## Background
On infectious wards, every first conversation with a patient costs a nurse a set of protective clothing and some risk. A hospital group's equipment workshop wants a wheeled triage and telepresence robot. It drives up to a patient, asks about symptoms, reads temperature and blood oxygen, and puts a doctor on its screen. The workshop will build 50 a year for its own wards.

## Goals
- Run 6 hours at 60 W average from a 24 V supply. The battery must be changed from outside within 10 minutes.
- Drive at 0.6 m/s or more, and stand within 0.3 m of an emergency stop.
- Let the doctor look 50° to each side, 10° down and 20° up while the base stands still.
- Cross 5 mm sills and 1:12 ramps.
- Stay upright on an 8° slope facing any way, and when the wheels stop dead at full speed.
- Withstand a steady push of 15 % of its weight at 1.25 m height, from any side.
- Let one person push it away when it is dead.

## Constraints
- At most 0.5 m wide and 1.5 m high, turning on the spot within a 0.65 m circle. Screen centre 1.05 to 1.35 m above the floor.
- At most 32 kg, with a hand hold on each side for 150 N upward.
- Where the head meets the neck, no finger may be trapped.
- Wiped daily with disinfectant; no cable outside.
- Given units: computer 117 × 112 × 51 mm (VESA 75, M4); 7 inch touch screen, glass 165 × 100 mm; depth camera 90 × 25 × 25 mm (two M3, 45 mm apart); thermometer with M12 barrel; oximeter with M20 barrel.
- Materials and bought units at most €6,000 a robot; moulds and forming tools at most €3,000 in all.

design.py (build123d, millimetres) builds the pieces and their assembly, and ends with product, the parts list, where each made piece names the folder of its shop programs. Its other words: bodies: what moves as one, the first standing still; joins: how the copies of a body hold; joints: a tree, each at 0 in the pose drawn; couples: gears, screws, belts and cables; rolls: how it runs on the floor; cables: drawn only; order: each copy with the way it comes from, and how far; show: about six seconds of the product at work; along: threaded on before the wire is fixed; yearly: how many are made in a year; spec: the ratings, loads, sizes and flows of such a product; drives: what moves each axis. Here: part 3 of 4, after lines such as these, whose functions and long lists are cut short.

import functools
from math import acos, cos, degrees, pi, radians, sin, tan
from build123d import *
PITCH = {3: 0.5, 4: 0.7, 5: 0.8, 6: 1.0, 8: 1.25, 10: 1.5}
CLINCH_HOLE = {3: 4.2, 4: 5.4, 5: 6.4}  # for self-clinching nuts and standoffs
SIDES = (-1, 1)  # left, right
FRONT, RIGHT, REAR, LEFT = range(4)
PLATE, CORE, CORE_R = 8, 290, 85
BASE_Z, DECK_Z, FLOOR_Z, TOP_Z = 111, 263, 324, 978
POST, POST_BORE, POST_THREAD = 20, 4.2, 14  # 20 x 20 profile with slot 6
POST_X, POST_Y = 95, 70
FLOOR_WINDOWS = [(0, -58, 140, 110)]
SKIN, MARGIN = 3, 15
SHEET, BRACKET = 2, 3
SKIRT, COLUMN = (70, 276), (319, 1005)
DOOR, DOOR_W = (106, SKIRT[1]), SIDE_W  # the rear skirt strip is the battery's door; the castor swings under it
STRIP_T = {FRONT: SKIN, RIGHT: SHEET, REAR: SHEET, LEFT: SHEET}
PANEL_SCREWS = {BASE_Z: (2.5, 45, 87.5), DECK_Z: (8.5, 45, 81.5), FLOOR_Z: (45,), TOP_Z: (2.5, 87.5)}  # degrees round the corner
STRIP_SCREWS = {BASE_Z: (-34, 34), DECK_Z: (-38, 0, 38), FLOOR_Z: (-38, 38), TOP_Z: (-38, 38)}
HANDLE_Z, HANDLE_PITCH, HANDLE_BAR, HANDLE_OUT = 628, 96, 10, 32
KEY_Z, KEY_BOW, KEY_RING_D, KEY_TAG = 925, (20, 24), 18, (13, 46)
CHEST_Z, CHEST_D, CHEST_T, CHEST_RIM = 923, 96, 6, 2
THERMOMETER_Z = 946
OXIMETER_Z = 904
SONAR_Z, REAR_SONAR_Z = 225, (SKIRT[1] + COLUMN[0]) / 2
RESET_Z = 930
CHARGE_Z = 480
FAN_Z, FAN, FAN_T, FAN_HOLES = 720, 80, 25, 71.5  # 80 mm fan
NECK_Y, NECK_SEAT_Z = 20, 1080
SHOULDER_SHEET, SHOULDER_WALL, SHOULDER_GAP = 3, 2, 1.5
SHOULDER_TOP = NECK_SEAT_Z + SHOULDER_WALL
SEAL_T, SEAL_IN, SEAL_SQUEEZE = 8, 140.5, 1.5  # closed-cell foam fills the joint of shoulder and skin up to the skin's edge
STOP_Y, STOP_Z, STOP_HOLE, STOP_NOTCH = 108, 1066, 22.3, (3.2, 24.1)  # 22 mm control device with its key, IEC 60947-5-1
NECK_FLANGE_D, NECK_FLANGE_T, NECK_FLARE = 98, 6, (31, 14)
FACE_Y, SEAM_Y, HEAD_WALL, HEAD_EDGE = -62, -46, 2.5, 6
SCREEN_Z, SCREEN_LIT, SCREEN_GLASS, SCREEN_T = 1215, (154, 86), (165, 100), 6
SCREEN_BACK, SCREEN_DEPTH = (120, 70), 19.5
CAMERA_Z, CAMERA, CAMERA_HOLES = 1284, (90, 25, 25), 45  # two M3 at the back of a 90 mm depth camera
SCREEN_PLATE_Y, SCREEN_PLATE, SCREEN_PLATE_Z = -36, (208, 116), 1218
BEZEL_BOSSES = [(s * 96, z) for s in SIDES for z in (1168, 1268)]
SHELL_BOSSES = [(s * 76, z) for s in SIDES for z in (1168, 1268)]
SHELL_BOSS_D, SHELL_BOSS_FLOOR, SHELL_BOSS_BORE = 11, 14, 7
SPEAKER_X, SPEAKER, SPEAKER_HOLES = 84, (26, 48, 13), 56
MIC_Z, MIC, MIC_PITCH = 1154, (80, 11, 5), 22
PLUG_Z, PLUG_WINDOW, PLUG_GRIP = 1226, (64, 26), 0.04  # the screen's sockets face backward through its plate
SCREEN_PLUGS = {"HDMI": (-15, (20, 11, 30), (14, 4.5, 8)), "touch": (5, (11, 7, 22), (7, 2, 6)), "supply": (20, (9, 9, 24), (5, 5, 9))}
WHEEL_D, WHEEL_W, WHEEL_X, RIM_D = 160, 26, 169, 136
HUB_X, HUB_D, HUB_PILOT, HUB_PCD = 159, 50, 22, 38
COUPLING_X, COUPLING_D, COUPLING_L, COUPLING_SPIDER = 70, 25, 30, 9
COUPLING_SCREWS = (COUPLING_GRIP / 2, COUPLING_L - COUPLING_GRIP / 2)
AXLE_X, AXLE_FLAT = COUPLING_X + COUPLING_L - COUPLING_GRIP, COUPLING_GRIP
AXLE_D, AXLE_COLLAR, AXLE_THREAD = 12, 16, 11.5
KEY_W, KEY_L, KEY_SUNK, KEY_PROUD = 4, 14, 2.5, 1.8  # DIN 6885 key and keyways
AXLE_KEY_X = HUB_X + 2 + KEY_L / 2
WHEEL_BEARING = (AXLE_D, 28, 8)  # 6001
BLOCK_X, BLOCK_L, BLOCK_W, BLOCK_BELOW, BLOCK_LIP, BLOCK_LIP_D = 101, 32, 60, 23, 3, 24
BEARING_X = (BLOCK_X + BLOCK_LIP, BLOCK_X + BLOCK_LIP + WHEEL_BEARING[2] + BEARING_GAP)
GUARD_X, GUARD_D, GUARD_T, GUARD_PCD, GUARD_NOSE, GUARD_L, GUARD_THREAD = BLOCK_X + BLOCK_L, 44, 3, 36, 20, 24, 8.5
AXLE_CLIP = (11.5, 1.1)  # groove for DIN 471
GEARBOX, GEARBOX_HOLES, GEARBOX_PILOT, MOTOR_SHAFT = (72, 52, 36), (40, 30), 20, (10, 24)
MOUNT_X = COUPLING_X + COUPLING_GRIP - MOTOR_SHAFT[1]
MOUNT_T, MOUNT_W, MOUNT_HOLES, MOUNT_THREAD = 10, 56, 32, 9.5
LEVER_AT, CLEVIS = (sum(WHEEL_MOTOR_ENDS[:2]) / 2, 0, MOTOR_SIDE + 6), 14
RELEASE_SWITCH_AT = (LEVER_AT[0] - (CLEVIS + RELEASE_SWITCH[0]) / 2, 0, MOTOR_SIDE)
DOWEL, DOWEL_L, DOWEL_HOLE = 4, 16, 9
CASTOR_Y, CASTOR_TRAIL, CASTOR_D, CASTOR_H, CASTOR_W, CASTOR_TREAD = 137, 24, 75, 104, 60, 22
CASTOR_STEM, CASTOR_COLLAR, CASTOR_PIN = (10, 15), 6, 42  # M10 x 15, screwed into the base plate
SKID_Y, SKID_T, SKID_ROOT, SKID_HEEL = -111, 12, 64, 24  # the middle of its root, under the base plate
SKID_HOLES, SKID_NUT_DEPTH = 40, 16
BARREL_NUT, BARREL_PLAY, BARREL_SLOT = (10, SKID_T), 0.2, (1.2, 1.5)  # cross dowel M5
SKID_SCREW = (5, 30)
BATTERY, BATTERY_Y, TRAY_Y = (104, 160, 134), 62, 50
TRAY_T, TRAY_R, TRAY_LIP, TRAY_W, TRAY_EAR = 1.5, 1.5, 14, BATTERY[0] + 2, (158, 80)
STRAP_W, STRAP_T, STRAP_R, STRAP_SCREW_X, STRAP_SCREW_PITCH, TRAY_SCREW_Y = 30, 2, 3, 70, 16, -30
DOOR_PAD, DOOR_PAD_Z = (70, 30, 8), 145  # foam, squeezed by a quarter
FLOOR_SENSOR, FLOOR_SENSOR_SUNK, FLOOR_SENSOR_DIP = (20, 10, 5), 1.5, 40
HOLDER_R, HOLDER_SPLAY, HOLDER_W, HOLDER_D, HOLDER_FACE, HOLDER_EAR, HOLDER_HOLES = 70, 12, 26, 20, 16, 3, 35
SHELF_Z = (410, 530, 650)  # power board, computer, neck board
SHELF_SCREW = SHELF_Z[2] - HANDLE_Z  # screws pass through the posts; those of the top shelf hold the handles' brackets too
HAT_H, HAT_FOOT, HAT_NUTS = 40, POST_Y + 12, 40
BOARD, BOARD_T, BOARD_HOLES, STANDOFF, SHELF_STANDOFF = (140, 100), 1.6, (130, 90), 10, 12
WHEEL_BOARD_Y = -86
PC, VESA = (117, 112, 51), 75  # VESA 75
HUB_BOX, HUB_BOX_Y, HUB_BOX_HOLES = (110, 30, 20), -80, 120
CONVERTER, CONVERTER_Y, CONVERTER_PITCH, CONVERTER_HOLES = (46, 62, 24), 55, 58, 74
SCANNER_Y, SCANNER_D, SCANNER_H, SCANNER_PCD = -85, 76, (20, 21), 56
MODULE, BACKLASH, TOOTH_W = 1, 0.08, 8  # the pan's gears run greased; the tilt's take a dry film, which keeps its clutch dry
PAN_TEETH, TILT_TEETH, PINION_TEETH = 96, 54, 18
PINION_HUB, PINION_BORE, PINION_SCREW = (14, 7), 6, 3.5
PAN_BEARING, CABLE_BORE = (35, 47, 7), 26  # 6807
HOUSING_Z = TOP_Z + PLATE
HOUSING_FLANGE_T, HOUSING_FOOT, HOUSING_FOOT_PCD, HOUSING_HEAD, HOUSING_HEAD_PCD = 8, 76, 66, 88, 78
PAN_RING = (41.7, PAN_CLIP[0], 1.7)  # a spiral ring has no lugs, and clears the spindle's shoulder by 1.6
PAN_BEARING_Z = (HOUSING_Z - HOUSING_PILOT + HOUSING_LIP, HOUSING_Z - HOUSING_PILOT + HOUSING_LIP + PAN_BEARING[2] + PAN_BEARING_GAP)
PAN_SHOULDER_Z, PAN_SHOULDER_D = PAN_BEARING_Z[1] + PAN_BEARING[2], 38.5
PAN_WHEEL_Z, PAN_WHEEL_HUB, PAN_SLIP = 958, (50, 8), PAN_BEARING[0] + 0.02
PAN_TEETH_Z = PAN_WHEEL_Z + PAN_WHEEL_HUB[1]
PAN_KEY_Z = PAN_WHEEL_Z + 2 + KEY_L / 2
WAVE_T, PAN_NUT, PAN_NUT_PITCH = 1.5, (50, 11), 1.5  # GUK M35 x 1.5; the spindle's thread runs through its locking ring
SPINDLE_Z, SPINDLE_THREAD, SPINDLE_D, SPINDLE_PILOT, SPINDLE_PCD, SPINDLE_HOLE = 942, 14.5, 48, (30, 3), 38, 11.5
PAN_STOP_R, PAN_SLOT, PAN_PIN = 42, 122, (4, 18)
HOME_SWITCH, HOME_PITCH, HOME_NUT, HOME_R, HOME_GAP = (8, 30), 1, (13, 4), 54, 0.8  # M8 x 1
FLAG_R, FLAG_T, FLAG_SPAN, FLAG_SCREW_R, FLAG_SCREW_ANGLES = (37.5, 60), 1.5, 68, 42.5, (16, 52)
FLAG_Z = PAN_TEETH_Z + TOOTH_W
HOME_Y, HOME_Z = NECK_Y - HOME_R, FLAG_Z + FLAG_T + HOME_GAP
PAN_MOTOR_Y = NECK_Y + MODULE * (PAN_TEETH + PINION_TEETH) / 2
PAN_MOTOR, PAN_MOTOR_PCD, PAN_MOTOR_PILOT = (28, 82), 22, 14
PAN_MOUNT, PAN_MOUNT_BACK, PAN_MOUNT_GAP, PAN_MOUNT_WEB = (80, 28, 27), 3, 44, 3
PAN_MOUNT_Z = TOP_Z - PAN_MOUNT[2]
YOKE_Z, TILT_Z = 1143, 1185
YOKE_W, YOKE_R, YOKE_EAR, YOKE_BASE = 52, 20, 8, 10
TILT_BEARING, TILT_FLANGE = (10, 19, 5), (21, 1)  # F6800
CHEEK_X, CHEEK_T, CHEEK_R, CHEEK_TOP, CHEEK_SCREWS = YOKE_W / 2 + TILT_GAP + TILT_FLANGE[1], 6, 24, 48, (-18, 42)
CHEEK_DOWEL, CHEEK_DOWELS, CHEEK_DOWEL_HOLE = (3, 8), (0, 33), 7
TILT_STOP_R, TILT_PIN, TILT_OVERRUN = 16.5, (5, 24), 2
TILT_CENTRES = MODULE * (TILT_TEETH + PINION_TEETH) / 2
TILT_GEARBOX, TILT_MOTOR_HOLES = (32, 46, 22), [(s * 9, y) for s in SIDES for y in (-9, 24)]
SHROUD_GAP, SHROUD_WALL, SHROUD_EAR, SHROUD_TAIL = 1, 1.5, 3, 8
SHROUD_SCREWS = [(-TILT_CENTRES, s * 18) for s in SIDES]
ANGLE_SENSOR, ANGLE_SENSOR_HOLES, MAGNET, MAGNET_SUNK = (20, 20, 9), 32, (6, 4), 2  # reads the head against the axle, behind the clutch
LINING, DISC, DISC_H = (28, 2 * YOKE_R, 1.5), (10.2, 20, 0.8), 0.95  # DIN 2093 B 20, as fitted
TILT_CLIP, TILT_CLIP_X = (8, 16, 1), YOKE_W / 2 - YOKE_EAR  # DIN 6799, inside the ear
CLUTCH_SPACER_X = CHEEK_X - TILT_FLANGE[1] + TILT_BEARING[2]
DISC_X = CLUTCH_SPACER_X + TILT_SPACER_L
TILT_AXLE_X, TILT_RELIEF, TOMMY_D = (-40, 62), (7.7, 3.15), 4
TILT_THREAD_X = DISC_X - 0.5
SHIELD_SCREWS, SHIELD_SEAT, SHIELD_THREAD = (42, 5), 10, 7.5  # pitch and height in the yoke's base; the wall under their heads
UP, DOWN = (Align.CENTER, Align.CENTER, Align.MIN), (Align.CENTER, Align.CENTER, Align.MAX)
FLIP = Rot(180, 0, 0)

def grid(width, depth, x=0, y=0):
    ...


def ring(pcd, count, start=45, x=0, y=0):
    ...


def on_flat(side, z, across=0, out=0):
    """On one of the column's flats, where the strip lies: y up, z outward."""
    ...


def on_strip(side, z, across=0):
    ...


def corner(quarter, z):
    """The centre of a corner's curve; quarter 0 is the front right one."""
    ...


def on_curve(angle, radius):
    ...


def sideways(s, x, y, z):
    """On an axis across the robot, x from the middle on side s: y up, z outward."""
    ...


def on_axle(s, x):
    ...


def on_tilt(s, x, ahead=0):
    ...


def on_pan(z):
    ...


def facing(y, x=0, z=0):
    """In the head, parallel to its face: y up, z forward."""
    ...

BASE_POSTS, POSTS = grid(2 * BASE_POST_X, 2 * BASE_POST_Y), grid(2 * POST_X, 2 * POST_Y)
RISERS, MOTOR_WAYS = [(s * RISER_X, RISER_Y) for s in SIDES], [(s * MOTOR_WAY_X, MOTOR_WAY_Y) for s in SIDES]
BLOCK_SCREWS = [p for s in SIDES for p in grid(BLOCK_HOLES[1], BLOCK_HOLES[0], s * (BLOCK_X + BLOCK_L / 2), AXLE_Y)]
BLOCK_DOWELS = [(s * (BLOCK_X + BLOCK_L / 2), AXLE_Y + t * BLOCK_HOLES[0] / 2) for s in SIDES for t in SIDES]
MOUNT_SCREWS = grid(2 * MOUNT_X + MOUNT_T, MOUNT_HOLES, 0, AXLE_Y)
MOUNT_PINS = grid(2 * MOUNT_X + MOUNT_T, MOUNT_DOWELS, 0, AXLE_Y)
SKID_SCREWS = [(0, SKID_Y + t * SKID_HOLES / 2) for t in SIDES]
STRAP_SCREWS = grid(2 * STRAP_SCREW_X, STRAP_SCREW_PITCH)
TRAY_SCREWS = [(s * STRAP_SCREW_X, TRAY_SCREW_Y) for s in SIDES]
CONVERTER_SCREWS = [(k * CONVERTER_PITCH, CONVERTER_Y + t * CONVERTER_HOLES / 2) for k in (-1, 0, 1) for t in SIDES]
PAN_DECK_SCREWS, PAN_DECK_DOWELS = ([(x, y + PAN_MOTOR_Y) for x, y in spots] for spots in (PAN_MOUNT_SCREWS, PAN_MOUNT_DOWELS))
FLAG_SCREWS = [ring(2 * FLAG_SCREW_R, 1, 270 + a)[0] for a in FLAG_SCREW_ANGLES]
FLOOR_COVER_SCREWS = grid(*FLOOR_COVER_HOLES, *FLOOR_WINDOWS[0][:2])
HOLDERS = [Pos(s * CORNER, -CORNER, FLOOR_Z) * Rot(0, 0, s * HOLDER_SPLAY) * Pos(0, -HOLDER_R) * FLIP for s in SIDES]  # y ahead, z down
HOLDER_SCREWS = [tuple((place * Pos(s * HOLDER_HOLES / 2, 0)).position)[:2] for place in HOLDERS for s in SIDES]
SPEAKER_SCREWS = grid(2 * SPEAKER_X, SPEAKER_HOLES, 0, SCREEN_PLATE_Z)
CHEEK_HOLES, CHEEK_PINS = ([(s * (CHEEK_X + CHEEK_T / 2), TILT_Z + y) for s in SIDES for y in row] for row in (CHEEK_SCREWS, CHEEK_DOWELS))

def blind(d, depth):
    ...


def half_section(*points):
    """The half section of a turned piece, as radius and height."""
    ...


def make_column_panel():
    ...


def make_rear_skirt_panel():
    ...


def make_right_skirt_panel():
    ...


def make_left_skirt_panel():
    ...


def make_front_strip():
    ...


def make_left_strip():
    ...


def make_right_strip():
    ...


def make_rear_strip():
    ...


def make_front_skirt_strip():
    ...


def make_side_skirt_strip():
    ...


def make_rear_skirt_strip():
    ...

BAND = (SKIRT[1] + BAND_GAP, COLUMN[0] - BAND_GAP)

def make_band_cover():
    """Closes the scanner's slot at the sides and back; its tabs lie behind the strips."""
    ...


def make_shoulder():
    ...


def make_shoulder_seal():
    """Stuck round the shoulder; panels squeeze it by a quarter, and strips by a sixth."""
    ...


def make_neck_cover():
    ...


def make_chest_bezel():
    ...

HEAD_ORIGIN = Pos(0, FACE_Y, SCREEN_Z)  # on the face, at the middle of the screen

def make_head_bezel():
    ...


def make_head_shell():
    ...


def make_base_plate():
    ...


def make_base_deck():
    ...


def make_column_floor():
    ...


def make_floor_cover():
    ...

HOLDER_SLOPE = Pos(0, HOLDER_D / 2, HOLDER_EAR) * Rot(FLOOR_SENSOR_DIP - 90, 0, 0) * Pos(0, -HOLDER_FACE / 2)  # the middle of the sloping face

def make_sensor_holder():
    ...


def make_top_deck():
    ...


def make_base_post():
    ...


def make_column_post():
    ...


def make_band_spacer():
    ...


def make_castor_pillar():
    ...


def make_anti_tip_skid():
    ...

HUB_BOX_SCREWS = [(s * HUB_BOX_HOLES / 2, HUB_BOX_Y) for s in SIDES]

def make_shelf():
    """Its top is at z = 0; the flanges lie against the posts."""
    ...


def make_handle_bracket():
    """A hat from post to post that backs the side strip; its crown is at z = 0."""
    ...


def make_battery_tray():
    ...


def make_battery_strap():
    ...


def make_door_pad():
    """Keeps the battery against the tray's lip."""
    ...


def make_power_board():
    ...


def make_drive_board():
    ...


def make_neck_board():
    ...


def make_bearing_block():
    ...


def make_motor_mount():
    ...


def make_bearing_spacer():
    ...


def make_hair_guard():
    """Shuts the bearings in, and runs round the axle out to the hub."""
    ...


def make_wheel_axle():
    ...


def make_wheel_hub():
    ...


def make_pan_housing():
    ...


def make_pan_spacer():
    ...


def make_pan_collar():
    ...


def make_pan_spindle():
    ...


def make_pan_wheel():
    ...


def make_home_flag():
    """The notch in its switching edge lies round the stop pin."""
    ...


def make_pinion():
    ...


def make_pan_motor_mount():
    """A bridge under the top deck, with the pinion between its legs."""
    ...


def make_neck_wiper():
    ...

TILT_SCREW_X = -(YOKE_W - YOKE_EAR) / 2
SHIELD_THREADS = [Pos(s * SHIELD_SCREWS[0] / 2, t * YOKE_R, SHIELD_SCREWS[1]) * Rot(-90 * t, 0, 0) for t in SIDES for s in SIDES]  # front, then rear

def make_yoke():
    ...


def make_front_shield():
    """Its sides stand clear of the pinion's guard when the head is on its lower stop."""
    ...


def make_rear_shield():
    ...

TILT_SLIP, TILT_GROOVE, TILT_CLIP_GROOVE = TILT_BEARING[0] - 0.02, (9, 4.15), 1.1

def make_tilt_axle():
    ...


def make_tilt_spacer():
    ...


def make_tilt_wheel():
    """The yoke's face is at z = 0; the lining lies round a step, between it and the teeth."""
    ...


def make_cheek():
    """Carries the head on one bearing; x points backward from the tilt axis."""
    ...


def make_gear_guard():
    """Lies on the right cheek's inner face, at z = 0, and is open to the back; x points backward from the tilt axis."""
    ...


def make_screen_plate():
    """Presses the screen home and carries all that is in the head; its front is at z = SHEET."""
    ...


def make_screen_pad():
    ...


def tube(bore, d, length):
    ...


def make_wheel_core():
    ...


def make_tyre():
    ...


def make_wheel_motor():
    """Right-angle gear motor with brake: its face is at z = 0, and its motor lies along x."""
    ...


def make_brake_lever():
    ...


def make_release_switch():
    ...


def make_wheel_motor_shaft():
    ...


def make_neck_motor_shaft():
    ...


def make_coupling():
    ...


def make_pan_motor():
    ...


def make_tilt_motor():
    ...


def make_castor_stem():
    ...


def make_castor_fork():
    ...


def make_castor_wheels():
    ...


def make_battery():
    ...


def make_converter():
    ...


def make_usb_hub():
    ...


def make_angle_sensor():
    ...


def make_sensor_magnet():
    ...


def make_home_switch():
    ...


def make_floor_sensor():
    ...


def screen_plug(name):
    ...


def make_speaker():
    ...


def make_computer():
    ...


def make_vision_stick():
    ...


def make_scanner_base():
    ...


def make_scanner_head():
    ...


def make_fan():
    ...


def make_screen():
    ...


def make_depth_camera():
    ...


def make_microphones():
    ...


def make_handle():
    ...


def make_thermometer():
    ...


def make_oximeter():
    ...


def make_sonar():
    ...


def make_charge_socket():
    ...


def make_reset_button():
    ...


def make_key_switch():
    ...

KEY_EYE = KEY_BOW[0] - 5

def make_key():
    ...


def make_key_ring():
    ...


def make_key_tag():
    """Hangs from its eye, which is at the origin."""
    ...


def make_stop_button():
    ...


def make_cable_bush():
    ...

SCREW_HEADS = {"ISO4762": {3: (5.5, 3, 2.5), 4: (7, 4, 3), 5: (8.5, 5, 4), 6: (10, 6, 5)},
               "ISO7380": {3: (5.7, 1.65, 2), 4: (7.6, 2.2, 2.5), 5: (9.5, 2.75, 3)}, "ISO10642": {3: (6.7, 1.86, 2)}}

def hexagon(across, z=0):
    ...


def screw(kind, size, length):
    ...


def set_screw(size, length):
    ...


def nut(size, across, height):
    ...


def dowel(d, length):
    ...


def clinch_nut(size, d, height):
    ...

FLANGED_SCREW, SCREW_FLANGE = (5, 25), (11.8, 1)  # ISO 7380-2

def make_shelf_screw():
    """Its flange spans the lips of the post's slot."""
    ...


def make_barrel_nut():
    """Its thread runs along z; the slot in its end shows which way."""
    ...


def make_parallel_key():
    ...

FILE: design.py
def make_hex_standoff():
    with BuildPart() as part:
        extrude(hexagon(5.5), amount=STANDOFF)
        Cylinder(1.5, 6, align=DOWN)
        with Locations((0, 0, STANDOFF)):
            blind(3, 6)
    return part.part


def circlip(bore, d, thickness):
    with BuildPart() as clip:
        add(tube(bore, d, thickness))
        Box(bore / 6, d, thickness, align=(Align.CENTER, Align.MIN, Align.MIN), mode=Mode.SUBTRACT)
    return clip.part


def make_tilt_clip():
    with BuildPart() as clip:
        add(tube(*TILT_CLIP))
        Box(TILT_CLIP[1], 7, TILT_CLIP[2], align=(Align.MIN, Align.CENTER, Align.MIN), mode=Mode.SUBTRACT)
    return clip.part


def make_disc_spring():
    bore, rim, t = DISC[0] / 2, DISC[1] / 2, DISC[2]
    with BuildPart() as disc:
        revolve(half_section((bore, DISC_H - t), (rim - 1, 0), (rim, 0), (rim, t), (bore + 1, DISC_H), (bore, DISC_H)))
    return disc.part


def make_lock_nut():
    with BuildPart() as part:
        add(tube(PAN_BEARING[0], *PAN_NUT))
        with PolarLocations(PAN_NUT[0] / 2, 4):
            Box(4, 5, PAN_NUT[1], align=UP, mode=Mode.SUBTRACT)
    return part.part


def inner_ring(bearing, d):
    return tube(bearing[0], d, bearing[2])


def outer_ring(bearing, inner_d, flange=None):
    """With its balls and seals, which stand a little back from its faces."""
    (_, d, width), r0 = bearing, inner_d / 2 + 0.03
    r1 = d / 2 - (d / 2 - r0) / 2.5
    rim = [(flange[0] / 2, 0), (flange[0] / 2, flange[1]), (d / 2, flange[1])] if flange else [(d / 2 - 0.3, 0), (d / 2, 0.3)]
    with BuildPart() as part:
        revolve(half_section((r0, 0.3), (r1, 0.3), (r1, 0), *rim, (d / 2, width - 0.3), (d / 2 - 0.3, width), (r1, width), (r1, width - 0.3), (r0, width - 0.3)))
    return part.part


def make_insert():
    with BuildPart() as insert:
        Cylinder(2, 6, align=DOWN)
        Hole(1.5)
    return insert.part


# Where things stand

BASE_TOP, DECK_TOP, FLOOR_TOP = BASE_Z + PLATE, DECK_Z + PLATE, FLOOR_Z + PLATE
BOARD_SHELVES = (SHELF_Z[0], SHELF_Z[2])

WHEEL_BOARD = Pos(0, WHEEL_BOARD_Y, BASE_TOP + STANDOFF)
POWER_BOARD, NECK_BOARD = (Pos(0, 0, z - SHEET + SHELF_STANDOFF) for z in BOARD_SHELVES)
SHELF_SCREWS = [sideways(s, POST_X + POST / 2, t * POST_Y, z - SHELF_SCREW) for z in SHELF_Z for s in SIDES for t in SIDES]  # on the posts' outer faces
HANDLE_SIDES = (LEFT, RIGHT)
SKIRT_SCREWS, COLUMN_SCREWS = ([corner(q, z + PLATE / 2) * on_curve(a, CORE_R + SKIN) for q in range(4) for z in rows for a in PANEL_SCREWS[z]] for rows in ((BASE_Z, DECK_Z), (FLOOR_Z, TOP_Z)))
STRIP_SCREW_PLACES = [on_strip(side, z + PLATE / 2, x) for side in range(4) for z, row in STRIP_SCREWS.items() for x in row]
CHEST_FLOOR = CHEST_T - CHEST_RIM
KEY_PLACE = on_strip(RIGHT, KEY_Z) * Pos(0, 0, 4)
KEY_RING = KEY_PLACE * Pos(0, -8.75 - KEY_RING_D / 2, KEY_EYE)
PLATE_BACK = SCREEN_PLATE_Y + SHEET
PAN_PINION = Pos(0, PAN_MOTOR_Y, PAN_TEETH_Z - PINION_HUB[1])
TILT_MOTOR = on_tilt(1, CHEEK_X + CHEEK_T, TILT_CENTRES)
HALF_TOOTH = Rot(0, 0, 180 / PINION_TEETH)
TILT_PINION = on_tilt(1, YOKE_W / 2 - PINION_HUB[1], TILT_CENTRES) * HALF_TOOTH
CASTOR_AXLE = (0, CASTOR_Y + CASTOR_TRAIL, CASTOR_D / 2)
KEY_SEAT = Pos(0, KEY_SUNK) * Rot(90, 0, 0)
TRAY = Pos(0, TRAY_Y, BASE_TOP)
WHEEL_MOTORS = [on_axle(s, MOUNT_X) * Rot(0, 0, 90 - 90 * s) for s in SIDES]
FLOOR_SENSORS = [place * HOLDER_SLOPE * Pos(0, 0, -FLOOR_SENSOR_SUNK) for place in HOLDERS]
SCREEN_REAR = FACE_Y + HEAD_WALL + SCREEN_DEPTH
PLUG_PLACES = {name: facing(SCREEN_REAR, x, PLUG_Z) * FLIP for name, (x, *_) in SCREEN_PLUGS.items()}
ANGLE_SENSOR_PLACE = on_tilt(-1, CHEEK_X + CHEEK_T)
STOP_PLACE = Pos(0, STOP_Y, STOP_Z)
SONAR_PLACES = [on_flat(side, REAR_SONAR_Z, out=-SKIN) if side == REAR else on_flat(side, SONAR_Z) for side in range(4)]  # inside the wall
SONAR_HEADS = [place * Pos(0, 0, SKIN if side == REAR else STRIP_T[side]) for side, place in enumerate(SONAR_PLACES)]
WHEEL_WASHER = (4.3, 9, 0.8)


def each(places, piece):
    return [place * piece for place in places]


def level(spots, z, turn=Location()):
    return [Pos(x, y, z) * turn for x, y in spots]


def about(place, spots):
    return [place * Pos(x, y) for x, y in spots]


def both(x, turn=Location()):
    return [on_axle(s, x) * turn for s in SIDES]


if __name__ == "__main__":
    cap, button, sunk = (functools.partial(screw, kind) for kind in SCREW_HEADS)
    panel_nut = {12: nut(12, 18, 6), 16: nut(16, 24, 8), 20: nut(20, 30, 10)}
    clinch_m3, converter = clinch_nut(3, 6.3, 1.5), make_converter()
    assembly = Compound(children=[
        Pos(0, 0, BASE_Z) * make_base_plate(),  # Base plate-1
        *each(level(BASE_POSTS, BASE_TOP), make_base_post()),  # Base post
        Pos(0, 0, DECK_Z) * make_base_deck(),  # Base deck-1
        *each(level(POSTS, DECK_TOP), make_band_spacer()),  # Band spacer
        Pos(0, 0, FLOOR_Z) * make_column_floor(),  # Column floor-1
        Pos(*FLOOR_WINDOWS[0][:2], FLOOR_TOP) * make_floor_cover(),  # Floor cover-1
        *each(level(FLOOR_COVER_SCREWS, FLOOR_TOP + SKIN), cap(3, 10)),  # Cover screw
        *each(HOLDERS, make_sensor_holder()),  # Sensor holder
        *each(level(HOLDER_SCREWS, FLOOR_Z - HOLDER_EAR, FLIP), cap(3, 10)),  # Holder screw
        *each(FLOOR_SENSORS, make_floor_sensor()),  # Floor sensor
        *each(level(POSTS, FLOOR_TOP), make_column_post()),  # Column post
        Pos(0, 0, TOP_Z) * make_top_deck(),  # Top deck-1
        *each(level(BASE_POSTS, BASE_Z, FLIP) + level(BASE_POSTS, DECK_TOP) + level(POSTS, HOUSING_Z), cap(5, 20)),  # Post screw
        *each(level(POSTS, DECK_Z, FLIP), cap(5, 80)),  # Column screw
        *each(level(MOTOR_WAYS, BASE_TOP) + level(RISERS, DECK_TOP) + level(RISERS, FLOOR_TOP), make_cable_bush()),  # Cable bush
        *each([Pos(0, 0, z) for z in SHELF_Z], make_shelf()),  # Shelf
        *each([on_flat(side, HANDLE_Z) for side in HANDLE_SIDES], make_handle_bracket()),  # Handle bracket
        *each([place * Pos(0, 0, -POST - SHEET) * FLIP for place in SHELF_SCREWS], clinch_nut(5, 8.7, 2)),  # Flange nut
        *each(SHELF_SCREWS[:8], make_shelf_screw()),  # Shelf screw
        *each([place * Pos(0, 0, BRACKET) for place in SHELF_SCREWS[8:]], button(5, 30)),  # Top shelf screw
        *each([on_flat(side, HANDLE_Z, s * HAT_NUTS / 2, -BRACKET) * FLIP for side in HANDLE_SIDES for s in SIDES], clinch_nut(4, 7.9, 2)),  # Bracket nut

        *each(both(BLOCK_X), make_bearing_block()),  # Bearing block
        *each(level(BLOCK_DOWELS, BASE_Z - DOWEL_L / 2), dowel(DOWEL, DOWEL_L)),  # Block dowel
        *each(level(BLOCK_SCREWS, BASE_TOP), cap(6, 20)),  # Block screw
        *each([on_axle(s, x) for s in SIDES for x in BEARING_X], outer_ring(WHEEL_BEARING, 17.1)),  # Wheel bearing outer ring
        *each([on_axle(s, x) for s in SIDES for x in BEARING_X], inner_ring(WHEEL_BEARING, 17.1)),  # Wheel bearing inner ring
        *each(both(BEARING_X[0] + WHEEL_BEARING[2]), make_bearing_spacer()),  # Bearing spacer
        *each(both(GUARD_X), make_hair_guard()),  # Hair guard
        *each([p for place in both(GUARD_X + GUARD_T) for p in about(place, ring(GUARD_PCD, 3, 90))], cap(3, 10)),  # Guard screw
        *each(both(AXLE_X), make_wheel_axle()),  # Wheel axle
        *each(both(BEARING_X[0] - 1), circlip(AXLE_CLIP[0], 15, 1)),  # Axle circlip
        *each(both(COUPLING_X), make_coupling()),  # Coupling
        *each([on_axle(s, COUPLING_X + z) * on_curve(0, d / 2 + 5) for s in SIDES for z, d in zip(COUPLING_SCREWS, (MOTOR_SHAFT[0], AXLE_D))], set_screw(4, 6)),  # Coupling screw
        *each(both(MOUNT_X), make_motor_mount()),  # Motor mount
        *each(level(MOUNT_SCREWS, BASE_TOP), cap(5, 16)),  # Mount screw
        *each(level(MOUNT_PINS, BASE_Z - DOWEL_L / 2) + level(PAN_DECK_DOWELS, TOP_Z - DOWEL_L / 2), dowel(DOWEL, DOWEL_L)),  # Mount dowel
        *each(WHEEL_MOTORS, make_wheel_motor()),  # Wheel motor
        *each([place * Pos(LEVER_AT) for place in WHEEL_MOTORS], make_brake_lever()),  # Brake lever
        *each([place * Pos(RELEASE_SWITCH_AT) for place in WHEEL_MOTORS], make_release_switch()),  # Release switch
        *each(both(MOUNT_X), make_wheel_motor_shaft()),  # Wheel motor shaft
        *each([p for place in both(MOUNT_X + MOUNT_T) for p in about(place, grid(*GEARBOX_HOLES))], cap(4, 16)),  # Gearbox screw
        *each([*both(AXLE_KEY_X, Pos(0, -AXLE_D / 2) * KEY_SEAT), on_pan(PAN_KEY_Z) * Pos(0, -PAN_BEARING[0] / 2) * KEY_SEAT], make_parallel_key()),  # Parallel key
        *each(both(HUB_X), make_wheel_hub()),  # Wheel hub
        *each(both(WHEEL_X), make_wheel_core()),  # Wheel core
        *each(both(WHEEL_X), make_tyre()),  # Tyre
        *each([p for place in both(WHEEL_X + WHEEL_W) for p in about(place, ring(HUB_PCD, 4))], tube(*WHEEL_WASHER)),  # Wheel washer
        *each([p for place in both(WHEEL_X + WHEEL_W + WHEEL_WASHER[2]) for p in about(place, ring(HUB_PCD, 4))], cap(4, 35)),  # Wheel screw
        *each(both(WHEEL_X + WHEEL_W), tube(5.3, 15, 1.2)),  # Axle washer
        *each(both(WHEEL_X + WHEEL_W + 1.2), cap(5, 12)),  # Axle screw

        Pos(0, CASTOR_Y, CASTOR_H) * make_castor_pillar(),  # Castor pillar-1
        Pos(0, CASTOR_Y, CASTOR_H) * make_castor_stem(),  # Castor stem-1
        Pos(0, CASTOR_Y, CASTOR_H) * make_castor_fork(),  # Castor fork-1
        Pos(CASTOR_AXLE) * Rot(0, 90, 0) * make_castor_wheels(),  # Castor wheels-1
        sideways(1, -SKID_T / 2, SKID_Y, BASE_Z) * make_anti_tip_skid(),  # Anti-tip skid-1
        *each(level(SKID_SCREWS, BASE_Z - SKID_NUT_DEPTH + BARREL_PLAY / 2), make_barrel_nut()),  # Skid nut
        *each(level(SKID_SCREWS, BASE_TOP), cap(*SKID_SCREW)),  # Skid screw

        TRAY * make_battery_tray(),  # Battery tray-1
        Pos(0, BATTERY_Y, BASE_TOP + TRAY_T) * make_battery(),  # Battery-1
        TRAY * Pos(0, 0, TRAY_T) * make_battery_strap(),  # Battery strap-1
        on_flat(REAR, DOOR_PAD_Z) * FLIP * make_door_pad(),  # Door pad-1
        *each(about(TRAY * Pos(0, 0, TRAY_T), TRAY_SCREWS), cap(4, 8)),  # Tray screw
        *each(about(TRAY * Pos(0, 0, TRAY_T + STRAP_T), STRAP_SCREWS), cap(4, 10)),  # Strap screw
        WHEEL_BOARD * make_drive_board(),  # Drive board-1
        NECK_BOARD * make_neck_board(),  # Neck board-1
        POWER_BOARD * make_power_board(),  # Power board-1
        *each(level(grid(*BOARD_HOLES, 0, WHEEL_BOARD_Y), BASE_TOP), make_hex_standoff()),  # Hex standoff
        *each([p for z in BOARD_SHELVES for p in level(grid(*BOARD_HOLES), z - SHEET)], tube(3, CLINCH_HOLE[3], SHELF_STANDOFF)),  # Shelf standoff
        *each([p for place in (WHEEL_BOARD, POWER_BOARD, NECK_BOARD) for p in about(place * Pos(0, 0, BOARD_T), grid(*BOARD_HOLES))], cap(3, 6)),  # Board screw
        Pos(-CONVERTER_PITCH, CONVERTER_Y, FLOOR_TOP) * converter,  # Converter 19 V-1
        Pos(0, CONVERTER_Y, FLOOR_TOP) * converter,  # Converter 12 V-1
        Pos(CONVERTER_PITCH, CONVERTER_Y, FLOOR_TOP) * converter,  # Converter 5 V-1
        *each(level(CONVERTER_SCREWS, FLOOR_TOP + 2), cap(4, 8)),  # Converter screw
        Pos(0, 0, SHELF_Z[1]) * make_computer(),  # Computer-1
        *each(level(grid(VESA, VESA), SHELF_Z[1] - SHEET, FLIP), cap(4, 8)),  # Computer screw
        facing(-PC[1] / 2, -25, SHELF_Z[1] + PC[2] / 2) * make_vision_stick(),  # Vision stick-1
        Pos(0, HUB_BOX_Y, SHELF_Z[2]) * make_usb_hub(),  # USB hub-1
        *each(level(HUB_BOX_SCREWS, SHELF_Z[2] - SHEET, FLIP), clinch_m3),  # Shelf nut
        *each(level(HUB_BOX_SCREWS, SHELF_Z[2] + 2), cap(3, 8)),  # USB hub screw
        Pos(0, SCANNER_Y, DECK_TOP) * make_scanner_base(),  # Scanner base-1
        Pos(0, SCANNER_Y, DECK_TOP + SCANNER_H[0] + 0.5) * make_scanner_head(),  # Scanner head-1
        *each(level(ring(SCANNER_PCD, 4, y=SCANNER_Y), DECK_Z, FLIP), cap(3, 12)),  # Scanner screw

        on_pan(HOUSING_Z) * make_pan_housing(),  # Pan housing-1
        *each(level(ring(HOUSING_FOOT_PCD, 4, y=NECK_Y), TOP_Z, FLIP), button(4, 16)),  # Housing screw
        *each([on_pan(z) for z in PAN_BEARING_Z], outer_ring(PAN_BEARING, PAN_SHOULDER_D)),  # Pan bearing outer ring
        *each([on_pan(z) for z in PAN_BEARING_Z], inner_ring(PAN_BEARING, PAN_SHOULDER_D)),  # Pan bearing inner ring
        on_pan(PAN_BEARING_Z[0] + PAN_BEARING[2]) * make_pan_spacer(),  # Pan spacer-1
        on_pan(PAN_SHOULDER_Z) * circlip(*PAN_RING),  # Housing circlip-1
        on_pan(SPINDLE_Z) * make_pan_spindle(),  # Pan spindle-1
        on_pan(PAN_TEETH_Z + TOOTH_W) * make_pan_collar(),  # Pan collar-1
        on_pan(PAN_WHEEL_Z) * make_pan_wheel(),  # Pan wheel-1
        on_pan(PAN_TEETH_Z) * Pos(0, -PAN_STOP_R) * dowel(*PAN_PIN),  # Pan stop pin-1
        on_pan(PAN_WHEEL_Z - WAVE_T) * tube(PAN_BEARING[0] + 1, 46, WAVE_T),  # Wave spring-1
        on_pan(PAN_WHEEL_Z - WAVE_T - PAN_NUT[1]) * make_lock_nut(),  # Gland nut-1
        *each(level(PAN_DECK_SCREWS, PAN_MOUNT_Z, FLIP), cap(5, 35)),  # Pan mount screw
        Pos(0, PAN_MOTOR_Y, PAN_MOUNT_Z) * make_pan_motor_mount(),  # Pan motor mount-1
        Pos(0, PAN_MOTOR_Y, PAN_MOUNT_Z) * make_pan_motor(),  # Pan motor-1
        Pos(0, PAN_MOTOR_Y, PAN_MOUNT_Z) * make_neck_motor_shaft(),  # Pan motor shaft-1
        *each(level(ring(PAN_MOTOR_PCD, 2, 0, y=PAN_MOTOR_Y), PAN_MOUNT_Z + PAN_MOUNT_WEB), cap(3, 8)),  # Pan motor screw
        on_pan(FLAG_Z) * make_home_flag(),  # Home flag-1
        *each(about(on_pan(FLAG_Z + FLAG_T), FLAG_SCREWS), button(3, 8)),  # Flag screw
        Pos(0, HOME_Y, HOME_Z) * make_home_switch(),  # Home switch-1
        Pos(0, HOME_Y, HOUSING_Z) * nut(HOME_SWITCH[0], *HOME_NUT),  # Home switch nut-1
        *each([PAN_PINION, TILT_PINION], make_pinion()),  # Pinion
        *each([place * Pos(0, 0, PINION_SCREW) * on_curve(180, PINION_BORE / 2 + 3.49) for place in (PAN_PINION, TILT_PINION)], set_screw(3, 4)),  # Pinion screw

        on_pan(YOKE_Z) * make_yoke(),  # Yoke-1
        *each(about(on_pan(YOKE_Z + YOKE_BASE), ring(SPINDLE_PCD, 4)), cap(4, 20)),  # Yoke screw
        on_pan(YOKE_Z) * make_front_shield(),  # Front shield-1
        on_pan(YOKE_Z) * make_rear_shield(),  # Rear shield-1
        *each([on_pan(YOKE_Z) * place * Pos(0, 0, SHIELD_SEAT) for place in SHIELD_THREADS], cap(3, 16)),  # Shield screw
        on_tilt(1, 0) * make_tilt_axle(),  # Tilt axle-1
        on_pan(TILT_Z + TILT_GROOVE[0] / 2 + 12) * Pos(TILT_SCREW_X, 0) * set_screw(4, 12),  # Tilt axle screw-1
        *each([on_tilt(-1, YOKE_W / 2), on_tilt(1, CLUTCH_SPACER_X)], make_tilt_spacer()),  # Tilt spacer
        on_tilt(1, YOKE_W / 2) * make_tilt_wheel(),  # Tilt wheel-1
        on_tilt(1, YOKE_W / 2) * tube(*LINING),  # Clutch lining-1
        on_tilt(1, TILT_CLIP_X - TILT_CLIP[2]) * Rot(0, 0, 180) * make_tilt_clip(),  # Tilt axle clip-1
        *each([on_tilt(1, DISC_X + DISC_H) * turn for turn in (FLIP, Location())], make_disc_spring()),  # Disc spring
        on_tilt(1, DISC_X + 2 * DISC_H) * nut(TILT_BEARING[0], 16, 11.4),  # Clutch nut-1
        on_tilt(-1, YOKE_W / 2 - YOKE_EAR) * Pos(0, -TILT_STOP_R) * dowel(*TILT_PIN),  # Tilt stop pin-1
        *each([on_tilt(s, CHEEK_X - TILT_FLANGE[1]) for s in SIDES], outer_ring(TILT_BEARING, 12.9, TILT_FLANGE)),  # Tilt bearing outer ring
        *each([on_tilt(s, CHEEK_X - TILT_FLANGE[1]) for s in SIDES], inner_ring(TILT_BEARING, 12.9)),  # Tilt bearing inner ring
        *each([on_tilt(1, x) for x in (-CHEEK_X - CHEEK_T, CHEEK_X)], make_cheek()),  # Cheek
        *each([facing(SCREEN_PLATE_Y, x, z) * FLIP for x, z in CHEEK_PINS], dowel(*CHEEK_DOWEL)),  # Cheek dowel
        on_tilt(1, CHEEK_X) * make_gear_guard(),  # Gear guard-1
        *each([place * FLIP for place in about(on_tilt(1, CHEEK_X - SHROUD_EAR), SHROUD_SCREWS)], cap(3, 8)),  # Gear guard screw
        on_tilt(-1, -TILT_AXLE_X[0] - MAGNET_SUNK) * make_sensor_magnet(),  # Sensor magnet-1
        ANGLE_SENSOR_PLACE * make_angle_sensor(),  # Angle sensor-1
        *each(about(ANGLE_SENSOR_PLACE * Pos(0, 0, 2), ring(ANGLE_SENSOR_HOLES, 2, 0)), cap(3, 8)),  # Angle sensor screw
        TILT_MOTOR * make_tilt_motor(),  # Tilt motor-1
        TILT_MOTOR * HALF_TOOTH * Rot(0, 180, 0) * make_neck_motor_shaft(),  # Tilt motor shaft-1
        *each([place * FLIP for place in about(on_tilt(1, CHEEK_X, TILT_CENTRES), TILT_MOTOR_HOLES)], sunk(3, 10)),  # Tilt motor screw

        facing(PLATE_BACK, z=SCREEN_PLATE_Z) * make_screen_plate(),  # Screen plate-1
        *each([facing(SCREEN_PLATE_Y, x, z) for x, z in SHELL_BOSSES + SPEAKER_SCREWS], clinch_m3),  # Plate nut
        *each([facing(SCREEN_PLATE_Y, x, z) for x, z in CHEEK_HOLES], cap(3, 8)),  # Cheek screw
        facing(SCREEN_PLATE_Y, z=SCREEN_Z) * make_screen_pad(),  # Screen pad-1
        facing(FACE_Y + HEAD_WALL, z=SCREEN_Z) * make_screen(),  # Screen-1
        PLUG_PLACES["HDMI"] * screen_plug("HDMI"),  # HDMI plug-1
        PLUG_PLACES["touch"] * screen_plug("touch"),  # Touch plug-1
        PLUG_PLACES["supply"] * screen_plug("supply"),  # Supply plug-1
        facing(SCREEN_PLATE_Y, z=CAMERA_Z) * make_depth_camera(),  # Depth camera-1
        *each([facing(PLATE_BACK, s * CAMERA_HOLES / 2, CAMERA_Z) * FLIP for s in SIDES], cap(3, 5)),  # Camera screw
        facing(FACE_Y + HEAD_WALL, z=MIC_Z) * make_microphones(),  # Microphone array-1
        *each([facing(PLATE_BACK, s * SPEAKER_X, SCREEN_PLATE_Z) * FLIP for s in SIDES], make_speaker()),  # Speaker
        *each([facing(PLATE_BACK + 2, x, z) * FLIP for x, z in SPEAKER_SCREWS], cap(3, 6)),  # Speaker screw
        HEAD_ORIGIN * make_head_bezel(),  # Head bezel-1
        *each([facing(SCREEN_PLATE_Y, x, z) * FLIP for x, z in BEZEL_BOSSES], make_insert()),  # Bezel insert
        *each([facing(PLATE_BACK, x, z) * FLIP for x, z in BEZEL_BOSSES], cap(3, 8)),  # Bezel screw
        HEAD_ORIGIN * make_head_shell(),  # Head shell-1
        *each([facing(PLATE_BACK + SHELL_BOSS_FLOOR, x, z) * FLIP for x, z in SHELL_BOSSES], cap(3, 20)),  # Shell screw

        Pos(0, 0, HOUSING_Z) * make_shoulder(),  # Shoulder-1
        Pos(0, 0, COLUMN[1] - SEAL_T) * make_shoulder_seal(),  # Shoulder seal-1
        on_pan(SHOULDER_TOP) * make_neck_cover(),  # Neck cover-1
        on_pan(SHOULDER_TOP) * make_neck_wiper(),  # Neck wiper-1
        *each(about(on_pan(SHOULDER_TOP + NECK_FLANGE_T), ring(HOUSING_HEAD_PCD, 4)), button(4, 16)),  # Neck screw
        *each([corner(q, COLUMN[0]) for q in range(4)], make_column_panel()),  # Column panel
        corner(0, SKIRT[0]) * make_right_skirt_panel(),  # Right skirt panel-1
        *each([corner(q, SKIRT[0]) for q in (1, 2)], make_rear_skirt_panel()),  # Rear skirt panel
        corner(3, SKIRT[0]) * make_left_skirt_panel(),  # Left skirt panel-1
        Pos(0, 0, BAND[0]) * make_band_cover(),  # Band cover-1
        on_flat(FRONT, COLUMN[0]) * make_front_strip(),  # Front strip-1
        on_flat(RIGHT, COLUMN[0]) * make_right_strip(),  # Right strip-1
        on_flat(REAR, COLUMN[0]) * make_rear_strip(),  # Rear strip-1
        on_flat(LEFT, COLUMN[0]) * make_left_strip(),  # Left strip-1
        on_flat(FRONT, SKIRT[0]) * make_front_skirt_strip(),  # Front skirt strip-1
        *each([on_flat(side, SKIRT[0]) for side in (RIGHT, LEFT)], make_side_skirt_strip()),  # Side skirt strip
        on_flat(REAR, DOOR[0]) * make_rear_skirt_strip(),  # Rear skirt strip-1

        *each(SKIRT_SCREWS + COLUMN_SCREWS, button(4, 10)),  # Panel screw
        *each(STRIP_SCREW_PLACES, button(4, 10)),  # Strip screw
        *each([on_strip(side, HANDLE_Z, s * HAT_NUTS / 2) for side in HANDLE_SIDES for s in SIDES], button(4, 10)),  # Bracket screw
        *each([on_strip(side, HANDLE_Z) for side in HANDLE_SIDES], make_handle()),  # Handle
        *each([on_flat(side, HANDLE_Z + s * HANDLE_PITCH / 2) * FLIP for side in HANDLE_SIDES for s in SIDES], button(4, 10)),  # Handle screw

        on_strip(FRONT, CHEST_Z) * make_chest_bezel(),  # Chest bezel-1
        on_strip(FRONT, THERMOMETER_Z) * Pos(0, 0, CHEST_FLOOR) * make_thermometer(),  # Thermometer-1
        on_flat(FRONT, THERMOMETER_Z) * FLIP * panel_nut[12],  # Thermometer nut-1
        on_strip(FRONT, OXIMETER_Z) * Pos(0, 0, CHEST_FLOOR) * make_oximeter(),  # Oximeter-1
        on_flat(FRONT, OXIMETER_Z) * FLIP * panel_nut[20],  # Oximeter nut-1
        *each(SONAR_HEADS, make_sonar()),  # Sonar
        *each([place * FLIP for place in SONAR_PLACES], panel_nut[16]),  # Sonar nut
        on_strip(REAR, CHARGE_Z) * make_charge_socket(),  # Charge socket-1
        on_flat(REAR, CHARGE_Z) * FLIP * panel_nut[16],  # Charge socket nut-1
        STOP_PLACE * make_stop_button(),  # Stop button-1
        STOP_PLACE * Pos(0, 0, -SHOULDER_WALL) * FLIP * nut(22, 27, 5),  # Stop button nut-1
        on_strip(REAR, RESET_Z) * make_reset_button(),  # Reset button-1
        on_flat(REAR, RESET_Z) * FLIP * panel_nut[16],  # Reset button nut-1
        on_flat(REAR, FAN_Z) * FLIP * make_fan(),  # Fan-1
        *each(about(on_strip(REAR, FAN_Z), grid(FAN_HOLES, FAN_HOLES)), button(4, 35)),  # Fan screw
        *each(about(on_flat(REAR, FAN_Z, out=-FAN_T) * FLIP, grid(FAN_HOLES, FAN_HOLES)), nut(4, 7, 5)),  # Fan nut
        on_strip(RIGHT, KEY_Z) * make_key_switch(),  # Key switch-1
        on_flat(RIGHT, KEY_Z) * FLIP * panel_nut[20],  # Key switch nut-1
        KEY_PLACE * make_key(),  # Key-1
        KEY_RING * make_key_ring(),  # Key ring-1
        KEY_RING * Pos(0, -KEY_RING_D / 2 - 1.75) * Rot(0, 90, 0) * make_key_tag(),  # Key tag-1
    ])


# The list of pieces

def made(name, material, finish, **more):
    return {name: {"folder": name.lower().replace(" ", "_").replace("-", "_"), "material": material, "finish": finish, **more}}


def unit(name, finish, material, grams, *threads, **more):
    return {"bought": name, "finish": finish, "material": material, "grams": grams, **({"threads": list(threads)} if threads else {}), **more}


def female(size, spots, start, end, pitch=None):
    return [{"male": False, "d": size, "pitch": pitch or PITCH[size], "from": [x, y, start], "to": [x, y, end]} for x, y in spots]


def male(size, pitch, start, end):
    return {"male": True, "d": size, "pitch": pitch, "from": [0, 0, start], "to": [0, 0, end]}


ALUMINIUM, BENT, PROFILE = "aluminium 6061-T6", "aluminium 5052-H32", "aluminium 6063-T6"
BLACK, PAINTED, WHITE = "black plastic", "black paint", "white plastic"
MADE = [
    ("mild steel S235", PAINTED, "Base plate", "Battery strap"),
    (ALUMINIUM, PAINTED, "Base deck", "Column floor", "Band spacer", "Castor pillar"),
    (ALUMINIUM, "aluminium", "Top deck", "Pan motor mount", "Bearing block", "Motor mount", "Bearing spacer", "Wheel hub", "Pan housing", "Pan spacer", "Pan collar", "Pan wheel", "Yoke", "Cheek"),
    (PROFILE, "aluminium", "Base post", "Column post"),
    (BENT, "aluminium", "Shelf", "Handle bracket", "Screen plate"),
    (BENT, PAINTED, "Right strip", "Left strip", "Rear strip", "Side skirt strip", "Rear skirt strip"),
    ("steel DC01", PAINTED, "Battery tray"),
    ("steel DC01", "zinc steel", "Home flag"),
    ("stainless steel 303", "stainless steel", "Wheel axle", "Pinion"),
    ("brass C360", "brass", "Tilt wheel", "Tilt spacer"),
    ("acetal (POM)", WHITE, "Hair guard"),
    ("ABS", WHITE, "Column panel", "Right skirt panel", "Left skirt panel", "Rear skirt panel", "Shoulder"),
    ("ABS", BLACK, "Band cover", "Neck cover", "Chest bezel", "Floor cover", "Sensor holder"),
    ("acrylic", BLACK, "Front strip", "Front skirt strip"),
    ("resin", PAINTED, "Head bezel", "Head shell", "Front shield", "Rear shield"),
    ("resin", BLACK, "Gear guard"),
    ("foam", "dark grey foam", "Door pad", "Screen pad"),
    ("foam", "white foam", "Shoulder seal"),
    ("felt", "black felt", "Neck wiper"),
    ("FR4", "green plastic", "Power board", "Drive board", "Neck board"),
]
STANDARD = {
    "Post screw": "ISO4762 M5x20", "Column screw": "ISO4762 M5x80", "Top shelf screw": "ISO7380 M5x30",
    "Flange nut": "CLINCH M5", "Bracket nut": "CLINCH M4", "Cover screw": "ISO4762 M3x10", "Holder screw": "ISO4762 M3x10", "Mount dowel": "ISO2338 4x16",
    "Block dowel": "ISO2338 4x16", "Block screw": "ISO4762 M6x20", "Guard screw": "ISO4762 M3x10", "Coupling screw": "ISO4026 M4x6",
    "Mount screw": "ISO4762 M5x16", "Gearbox screw": "ISO4762 M4x16", "Wheel screw": "ISO4762 M4x35", "Axle screw": "ISO4762 M5x12",
    "Wheel bearing outer ring": "BEARING 6001", "Wheel bearing inner ring": "BEARING 6001", "Pan mount screw": "ISO4762 M5x35",
    "Wheel washer": "ISO7089 M4", "Home switch nut": "ISO4035 M8x1", "Flag screw": "ISO7380 M3x8", "Cheek dowel": "ISO2338 3x8", "Gear guard screw": "ISO4762 M3x8",
    "Angle sensor screw": "ISO4762 M3x8", "Reset button nut": "ISO4035 M16x1", "Shield screw": "ISO4762 M3x16",
    "Tray screw": "ISO4762 M4x8", "Strap screw": "ISO4762 M4x10", "Shelf standoff": "STANDOFF M3x12", "Board screw": "ISO4762 M3x6",
    "Converter screw": "ISO4762 M4x8", "Computer screw": "ISO4762 M4x8", "Shelf nut": "CLINCH M3", "USB hub screw": "ISO4762 M3x8",
    "Scanner screw": "ISO4762 M3x12", "Housing screw": "ISO7380 M4x16", "Pan motor screw": "ISO4762 M3x8",
    "Pinion screw": "ISO4026 M3x4", "Yoke screw": "ISO4762 M4x20", "Tilt axle screw": "ISO4026 M4x12", "Tilt axle clip": "DIN6799 8",
    "Clutch nut": "ISO7040 M10", "Tilt motor screw": "ISO10642 M3x10", "Plate nut": "CLINCH M3", "Cheek screw": "ISO4762 M3x8",
    "Camera screw": "ISO4762 M3x5", "Speaker screw": "ISO4762 M3x6", "Bezel insert": "INSERT M3x6", "Bezel screw": "ISO4762 M3x8",
    "Shell screw": "ISO4762 M3x20", "Handle screw": "ISO7380 M4x10", "Thermometer nut": "ISO4035 M12x1", "Oximeter nut": "ISO4035 M20x1",
    "Sonar nut": "ISO4035 M16x1", "Charge socket nut": "ISO4035 M16x1", "Key switch nut": "ISO4035 M20x1", "Fan nut": "ISO10511 M4",
}
BLACK_SCREWS = {"Panel screw": "ISO7380 M4x10", "Strip screw": "ISO7380 M4x10", "Bracket screw": "ISO7380 M4x10", "Neck screw": "ISO7380 M4x16", "Fan screw": "ISO7380 M4x35"}
WHEEL_GEARMOTOR = "hypoid gear motor 24 V 45 W, 40:1, 84 rpm, 2.5 Nm, back-drivable, with Hall encoder, spring brake (24 V 3 W, slips at 1.8 Nm at the shaft) and latching hand release with monitor switch (30 V 1 A)"
PAN_GEARMOTOR = "planetary gear motor 28 mm, 24 V 4 W, 100:1, 54 rpm, 0.45 Nm, with Hall encoder"
TILT_GEARMOTOR = "worm gear motor 24 V 4 W, 260:1, 23 rpm, 0.75 Nm, self-locking, with Hall encoder"
WHEEL, CASTOR, SCANNER = "wheel 160 x 26 with grey rubber tyre", "twin-wheel castor 75 mm with M10 x 15 stem, 60 kg", "laser scanner with its spin motor, 12 m, 5 V 2 W"
KEY_SWITCH, STOP_BUTTON = "key switch 24 V 2 A with its key", "emergency stop button 22 mm, latching, 2 NC, 24 V 3 A"
MIDDLE = [(0, 0)]
UNITS = {
    "Wheel motor": unit(WHEEL_GEARMOTOR, "dark grey paint", "steel", 950, *female(4, grid(*GEARBOX_HOLES), 0, -8)),
    "Wheel motor shaft": unit(WHEEL_GEARMOTOR, "steel", "steel", 26),
    "Brake lever": unit(WHEEL_GEARMOTOR, "red paint", "steel", 17),
    "Release switch": unit(WHEEL_GEARMOTOR, BLACK, "PBT", 2),
    "Pan motor": unit(PAN_GEARMOTOR, "steel", "steel", 170, *female(3, ring(PAN_MOTOR_PCD, 2, 0), 0, -6)),
    "Pan motor shaft": unit(PAN_GEARMOTOR, "steel", "steel", 8),
    "Tilt motor": unit(TILT_GEARMOTOR, "zinc", "steel", 160, *female(3, TILT_MOTOR_HOLES, 0, 6)),
    "Tilt motor shaft": unit(TILT_GEARMOTOR, "steel", "steel", 8),
    "Coupling": unit("jaw coupling 25 x 30, bores 10 and 12, 5 Nm", "aluminium", "aluminium", 32,
                     *[{"male": False, "d": 4, "pitch": PITCH[4], "from": [0, -COUPLING_D / 2, z], "to": [0, -d / 2, z]} for z, d in zip(COUPLING_SCREWS, (MOTOR_SHAFT[0], AXLE_D))]),
    "Wheel core": unit(WHEEL, BLACK, "PP", 170),
    "Tyre": unit(WHEEL, "#8a929e rubber", "rubber", 165),
    "Castor stem": unit(CASTOR, "zinc steel", "steel", 43, male(CASTOR_STEM[0], PITCH[CASTOR_STEM[0]], 0, CASTOR_STEM[1])),
    "Castor fork": unit(CASTOR, BLACK, "PA6", 30),
    "Castor wheels": unit(CASTOR, "dark grey rubber", "PA6", 140),
    "Pan bearing outer ring": unit("ball bearing 6807-2RS, 35 x 47 x 7", "steel", "steel", 19),
    "Pan bearing inner ring": unit("ball bearing 6807-2RS, 35 x 47 x 7", "steel", "steel", 10),
    "Tilt bearing outer ring": unit("flanged ball bearing F6800-2RS, 10 x 19 x 5", "steel", "steel", 4),
    "Tilt bearing inner ring": unit("flanged ball bearing F6800-2RS, 10 x 19 x 5", "steel", "steel", 2),
    "Axle circlip": unit("circlip DIN 471 12 x 1", "blackened steel", "spring steel", 0.5, flexible=True),
    "Housing circlip": unit("spiral retaining ring without lugs for a 47 bore, 1.7 x 3.9, for a DIN 472 groove", "blackened steel", "spring steel", 6, flexible=True),
    "Shelf screw": unit("flanged button head screw ISO 7380-2 M5 x 25", "blackened steel", "steel", 5, male(FLANGED_SCREW[0], PITCH[FLANGED_SCREW[0]], 0, -FLANGED_SCREW[1])),
    "Skid screw": unit("socket cap screw ISO 4762 M5 x 30 with locking nylon patch", "blackened steel", "steel", 6.5, male(SKID_SCREW[0], PITCH[SKID_SCREW[0]], 0, -SKID_SCREW[1])),
    "Skid nut": unit("barrel nut (cross dowel) M5, 10 x 12", "zinc steel", "steel", 5.7, *female(SKID_SCREW[0], MIDDLE, BARREL_NUT[0] / 2, -BARREL_NUT[0] / 2)),
    "Axle washer": unit("washer DIN 9021 M5", "zinc steel", "steel", 1.5),
    "Parallel key": unit("parallel key DIN 6885 A 4 x 4 x 14", "steel", "steel", 1.7),
    "Pan stop pin": unit("hardened dowel pin ISO 8734 4 m6 x 18", "steel", "hardened steel", 1.8),
    "Tilt stop pin": unit("hardened dowel pin ISO 8734 5 m6 x 24", "steel", "hardened steel", 3.7),
    "Wave spring": unit("wave spring washer 36 x 46, free height 3, 90 N at 1.5", "steel", "spring steel", 2.5),
    "Disc spring": unit("disc spring DIN 2093 B 20 x 10.2 x 0.8, free height 1.35, 750 N at 0.95", "blackened steel", "spring steel", 1.5),
    "Gland nut": unit("self-locking shaft nut GUK M35 x 1.5", "zinc steel", "steel", 65, *female(PAN_BEARING[0], MIDDLE, 0, PAN_NUT[1], PAN_NUT_PITCH)),
    "Clutch lining": unit("dry friction washer 28 x 40 x 1.5, friction 0.3", "brown plastic", "phenolic laminate", 2),
    "Angle sensor": unit("absolute magnetic angle sensor, 12 bit, I2C, 5 V", BLACK, "ABS", 6),
    "Sensor magnet": unit("neodymium magnet 6 x 4, magnetised across", "steel", "steel", 0.9),
    "Home switch": unit("inductive proximity sensor M8 x 1, flush, range 2 mm on 8 x 8 steel, 5 V", "chrome", "brass", 8, male(HOME_SWITCH[0], HOME_PITCH, 0, HOME_SWITCH[1])),
    "Floor sensor": unit("time-of-flight sensor, 4 x 4 zones over 40 degrees, 2 m, I2C with address pin, 5 V, self-adhesive", BLACK, "ABS", 3),
    "HDMI plug": unit("HDMI type A plug, moulded on its lead", BLACK, "PVC", 9),
    "Touch plug": unit("micro USB plug, moulded on its lead", BLACK, "PVC", 3),
    "Supply plug": unit("keyed 2-pole DC plug 12 V, moulded on its lead", BLACK, "PVC", 4),
    "Reset button": unit("push button 16 mm, momentary, 1 NO, 24 V 2 A, 4 N", "#2a5caa plastic", "PA6", 12, male(16, 1, 0, -18)),
    "Hex standoff": unit("hexagon standoff M3 x 10, male and female", "brass", "brass", 2, male(3, PITCH[3], 0, -6), *female(3, MIDDLE, STANDOFF, STANDOFF - 6)),
    "Cable bush": unit("snap-in cable bush 34 x 30", BLACK, "PA6", 3),
    "Battery": unit("battery pack LiFePO4 25.6 V 15 Ah with protection board, thermistor, 20 A fuse and recessed grip", "#2a5caa plastic", "ABS", 3900),
    "Converter 19 V": unit("DC converter 24 V to 19 V, 4 A, potted", "aluminium", "aluminium", 120),
    "Converter 12 V": unit("DC converter 24 V to 12 V, 3 A, potted", "aluminium", "aluminium", 120),
    "Converter 5 V": unit("DC converter 24 V to 5 V, 5 A, potted", "aluminium", "aluminium", 120),
    "Computer": unit("mini PC 19 V 30 W with Wi-Fi", "dark grey paint", "aluminium", 600, *female(4, grid(VESA, VESA), 0, 7)),
    "Vision stick": unit("USB vision accelerator", "#2a5caa paint", "aluminium", 45),
    "USB hub": unit("USB hub, 7 ports, 5 V", PAINTED, "steel", 110),
    "Scanner base": unit(SCANNER, BLACK, "ABS", 120, *female(3, ring(SCANNER_PCD, 4), 0, 6)),
    "Scanner head": unit(SCANNER, BLACK, "ABS", 70),
    "Screen": unit("7 inch touch screen 1024 x 600 with HDMI and audio board, 12 V 5 W", "#6fb0dc plastic", "glass", 230),
    "Depth camera": unit("stereo depth camera 90 x 25 x 25, USB 5 V 2 W", "#20242a plastic", "aluminium", 72, *female(3, [(s * CAMERA_HOLES / 2, 0) for s in SIDES], 0, 5)),
    "Microphone array": unit("microphone array, USB 5 V, self-adhesive", BLACK, "ABS", 8),
    "Speaker": unit("enclosed speaker 8 ohm 2 W", BLACK, "ABS", 16),
    "Handle": unit("bar handle 96 mm, M4", "stainless steel", "stainless steel", 70, *female(4, [(0, s * HANDLE_PITCH / 2) for s in SIDES], 0, 10)),
    "Thermometer": unit("infrared thermometer sensor M12, 5 V", "dark grey paint", "aluminium", 12, male(12, 1, 0, -26)),
    "Oximeter": unit("reflective pulse oximeter sensor M20, 5 V", BLACK, "ABS", 12, male(20, 1, 0, -26)),
    "Sonar": unit("ultrasonic sensor M16, 5 V", BLACK, "ABS", 9, male(16, 1, 0, -22)),
    "Charge socket": unit("charge socket GX16, 3 poles, 29.2 V 5 A", "chrome", "brass", 14, male(16, 1, 0, -18)),
    "Stop button": unit(STOP_BUTTON, "red plastic", "PA6", 45, male(22, 1, 0, -14)),
    "Stop button nut": unit(STOP_BUTTON, BLACK, "PA6", 3, *female(22, MIDDLE, 0, 5, 1)),
    "Fan": unit("fan 80 x 25, 12 V 1.5 W", BLACK, "PBT", 70),
    "Key switch": unit(KEY_SWITCH, "chrome", "zinc", 40, male(20, 1, 0, -18)),
    "Key": unit(KEY_SWITCH, BLACK, "brass", 8),
    "Key ring": unit("split key ring 18 mm", "steel", "spring steel", 0.5),
    "Key tag": unit("key tag", "#8c1626 plastic", "PP", 2),
}
PIECES = {
    **{k: v for material, finish, *names in MADE for name in names for k, v in made(name, material, finish).items()},
    **made("Pan spindle", ALUMINIUM, PAINTED, threads=[male(PAN_BEARING[0], PAN_NUT_PITCH, 0, SPINDLE_THREAD)]),
    **made("Tilt axle", "stainless steel 303", "stainless steel", threads=[male(TILT_BEARING[0], PITCH[TILT_BEARING[0]], TILT_THREAD_X, TILT_AXLE_X[1])]),
    **made("Anti-tip skid", "PC", "clear"),
    **{name: {"bought": size} for name, size in STANDARD.items()},
    **{name: {"bought": size, "finish": "blackened steel"} for name, size in BLACK_SCREWS.items()},
    **UNITS,
}


# Order of assembly

ABOVE, BELOW, AHEAD, BEHIND, TO_LEFT, TO_RIGHT = (0, 0, 1), (0, 0, -1), (0, -1, 0), (0, 1, 0), (-1, 0, 0), (1, 0, 0)


def copies(name, first, last=None):
    return [f"{name}-{k}" for k in range(first, (last or first) + 1)]


def one(*names):
    return [f"{name}-1" for name in names]


def put(names, way=None, travel=40):
    return {"put": names, **({"from": [round(v, 4) for v in way], "travel": travel} if way else {})}
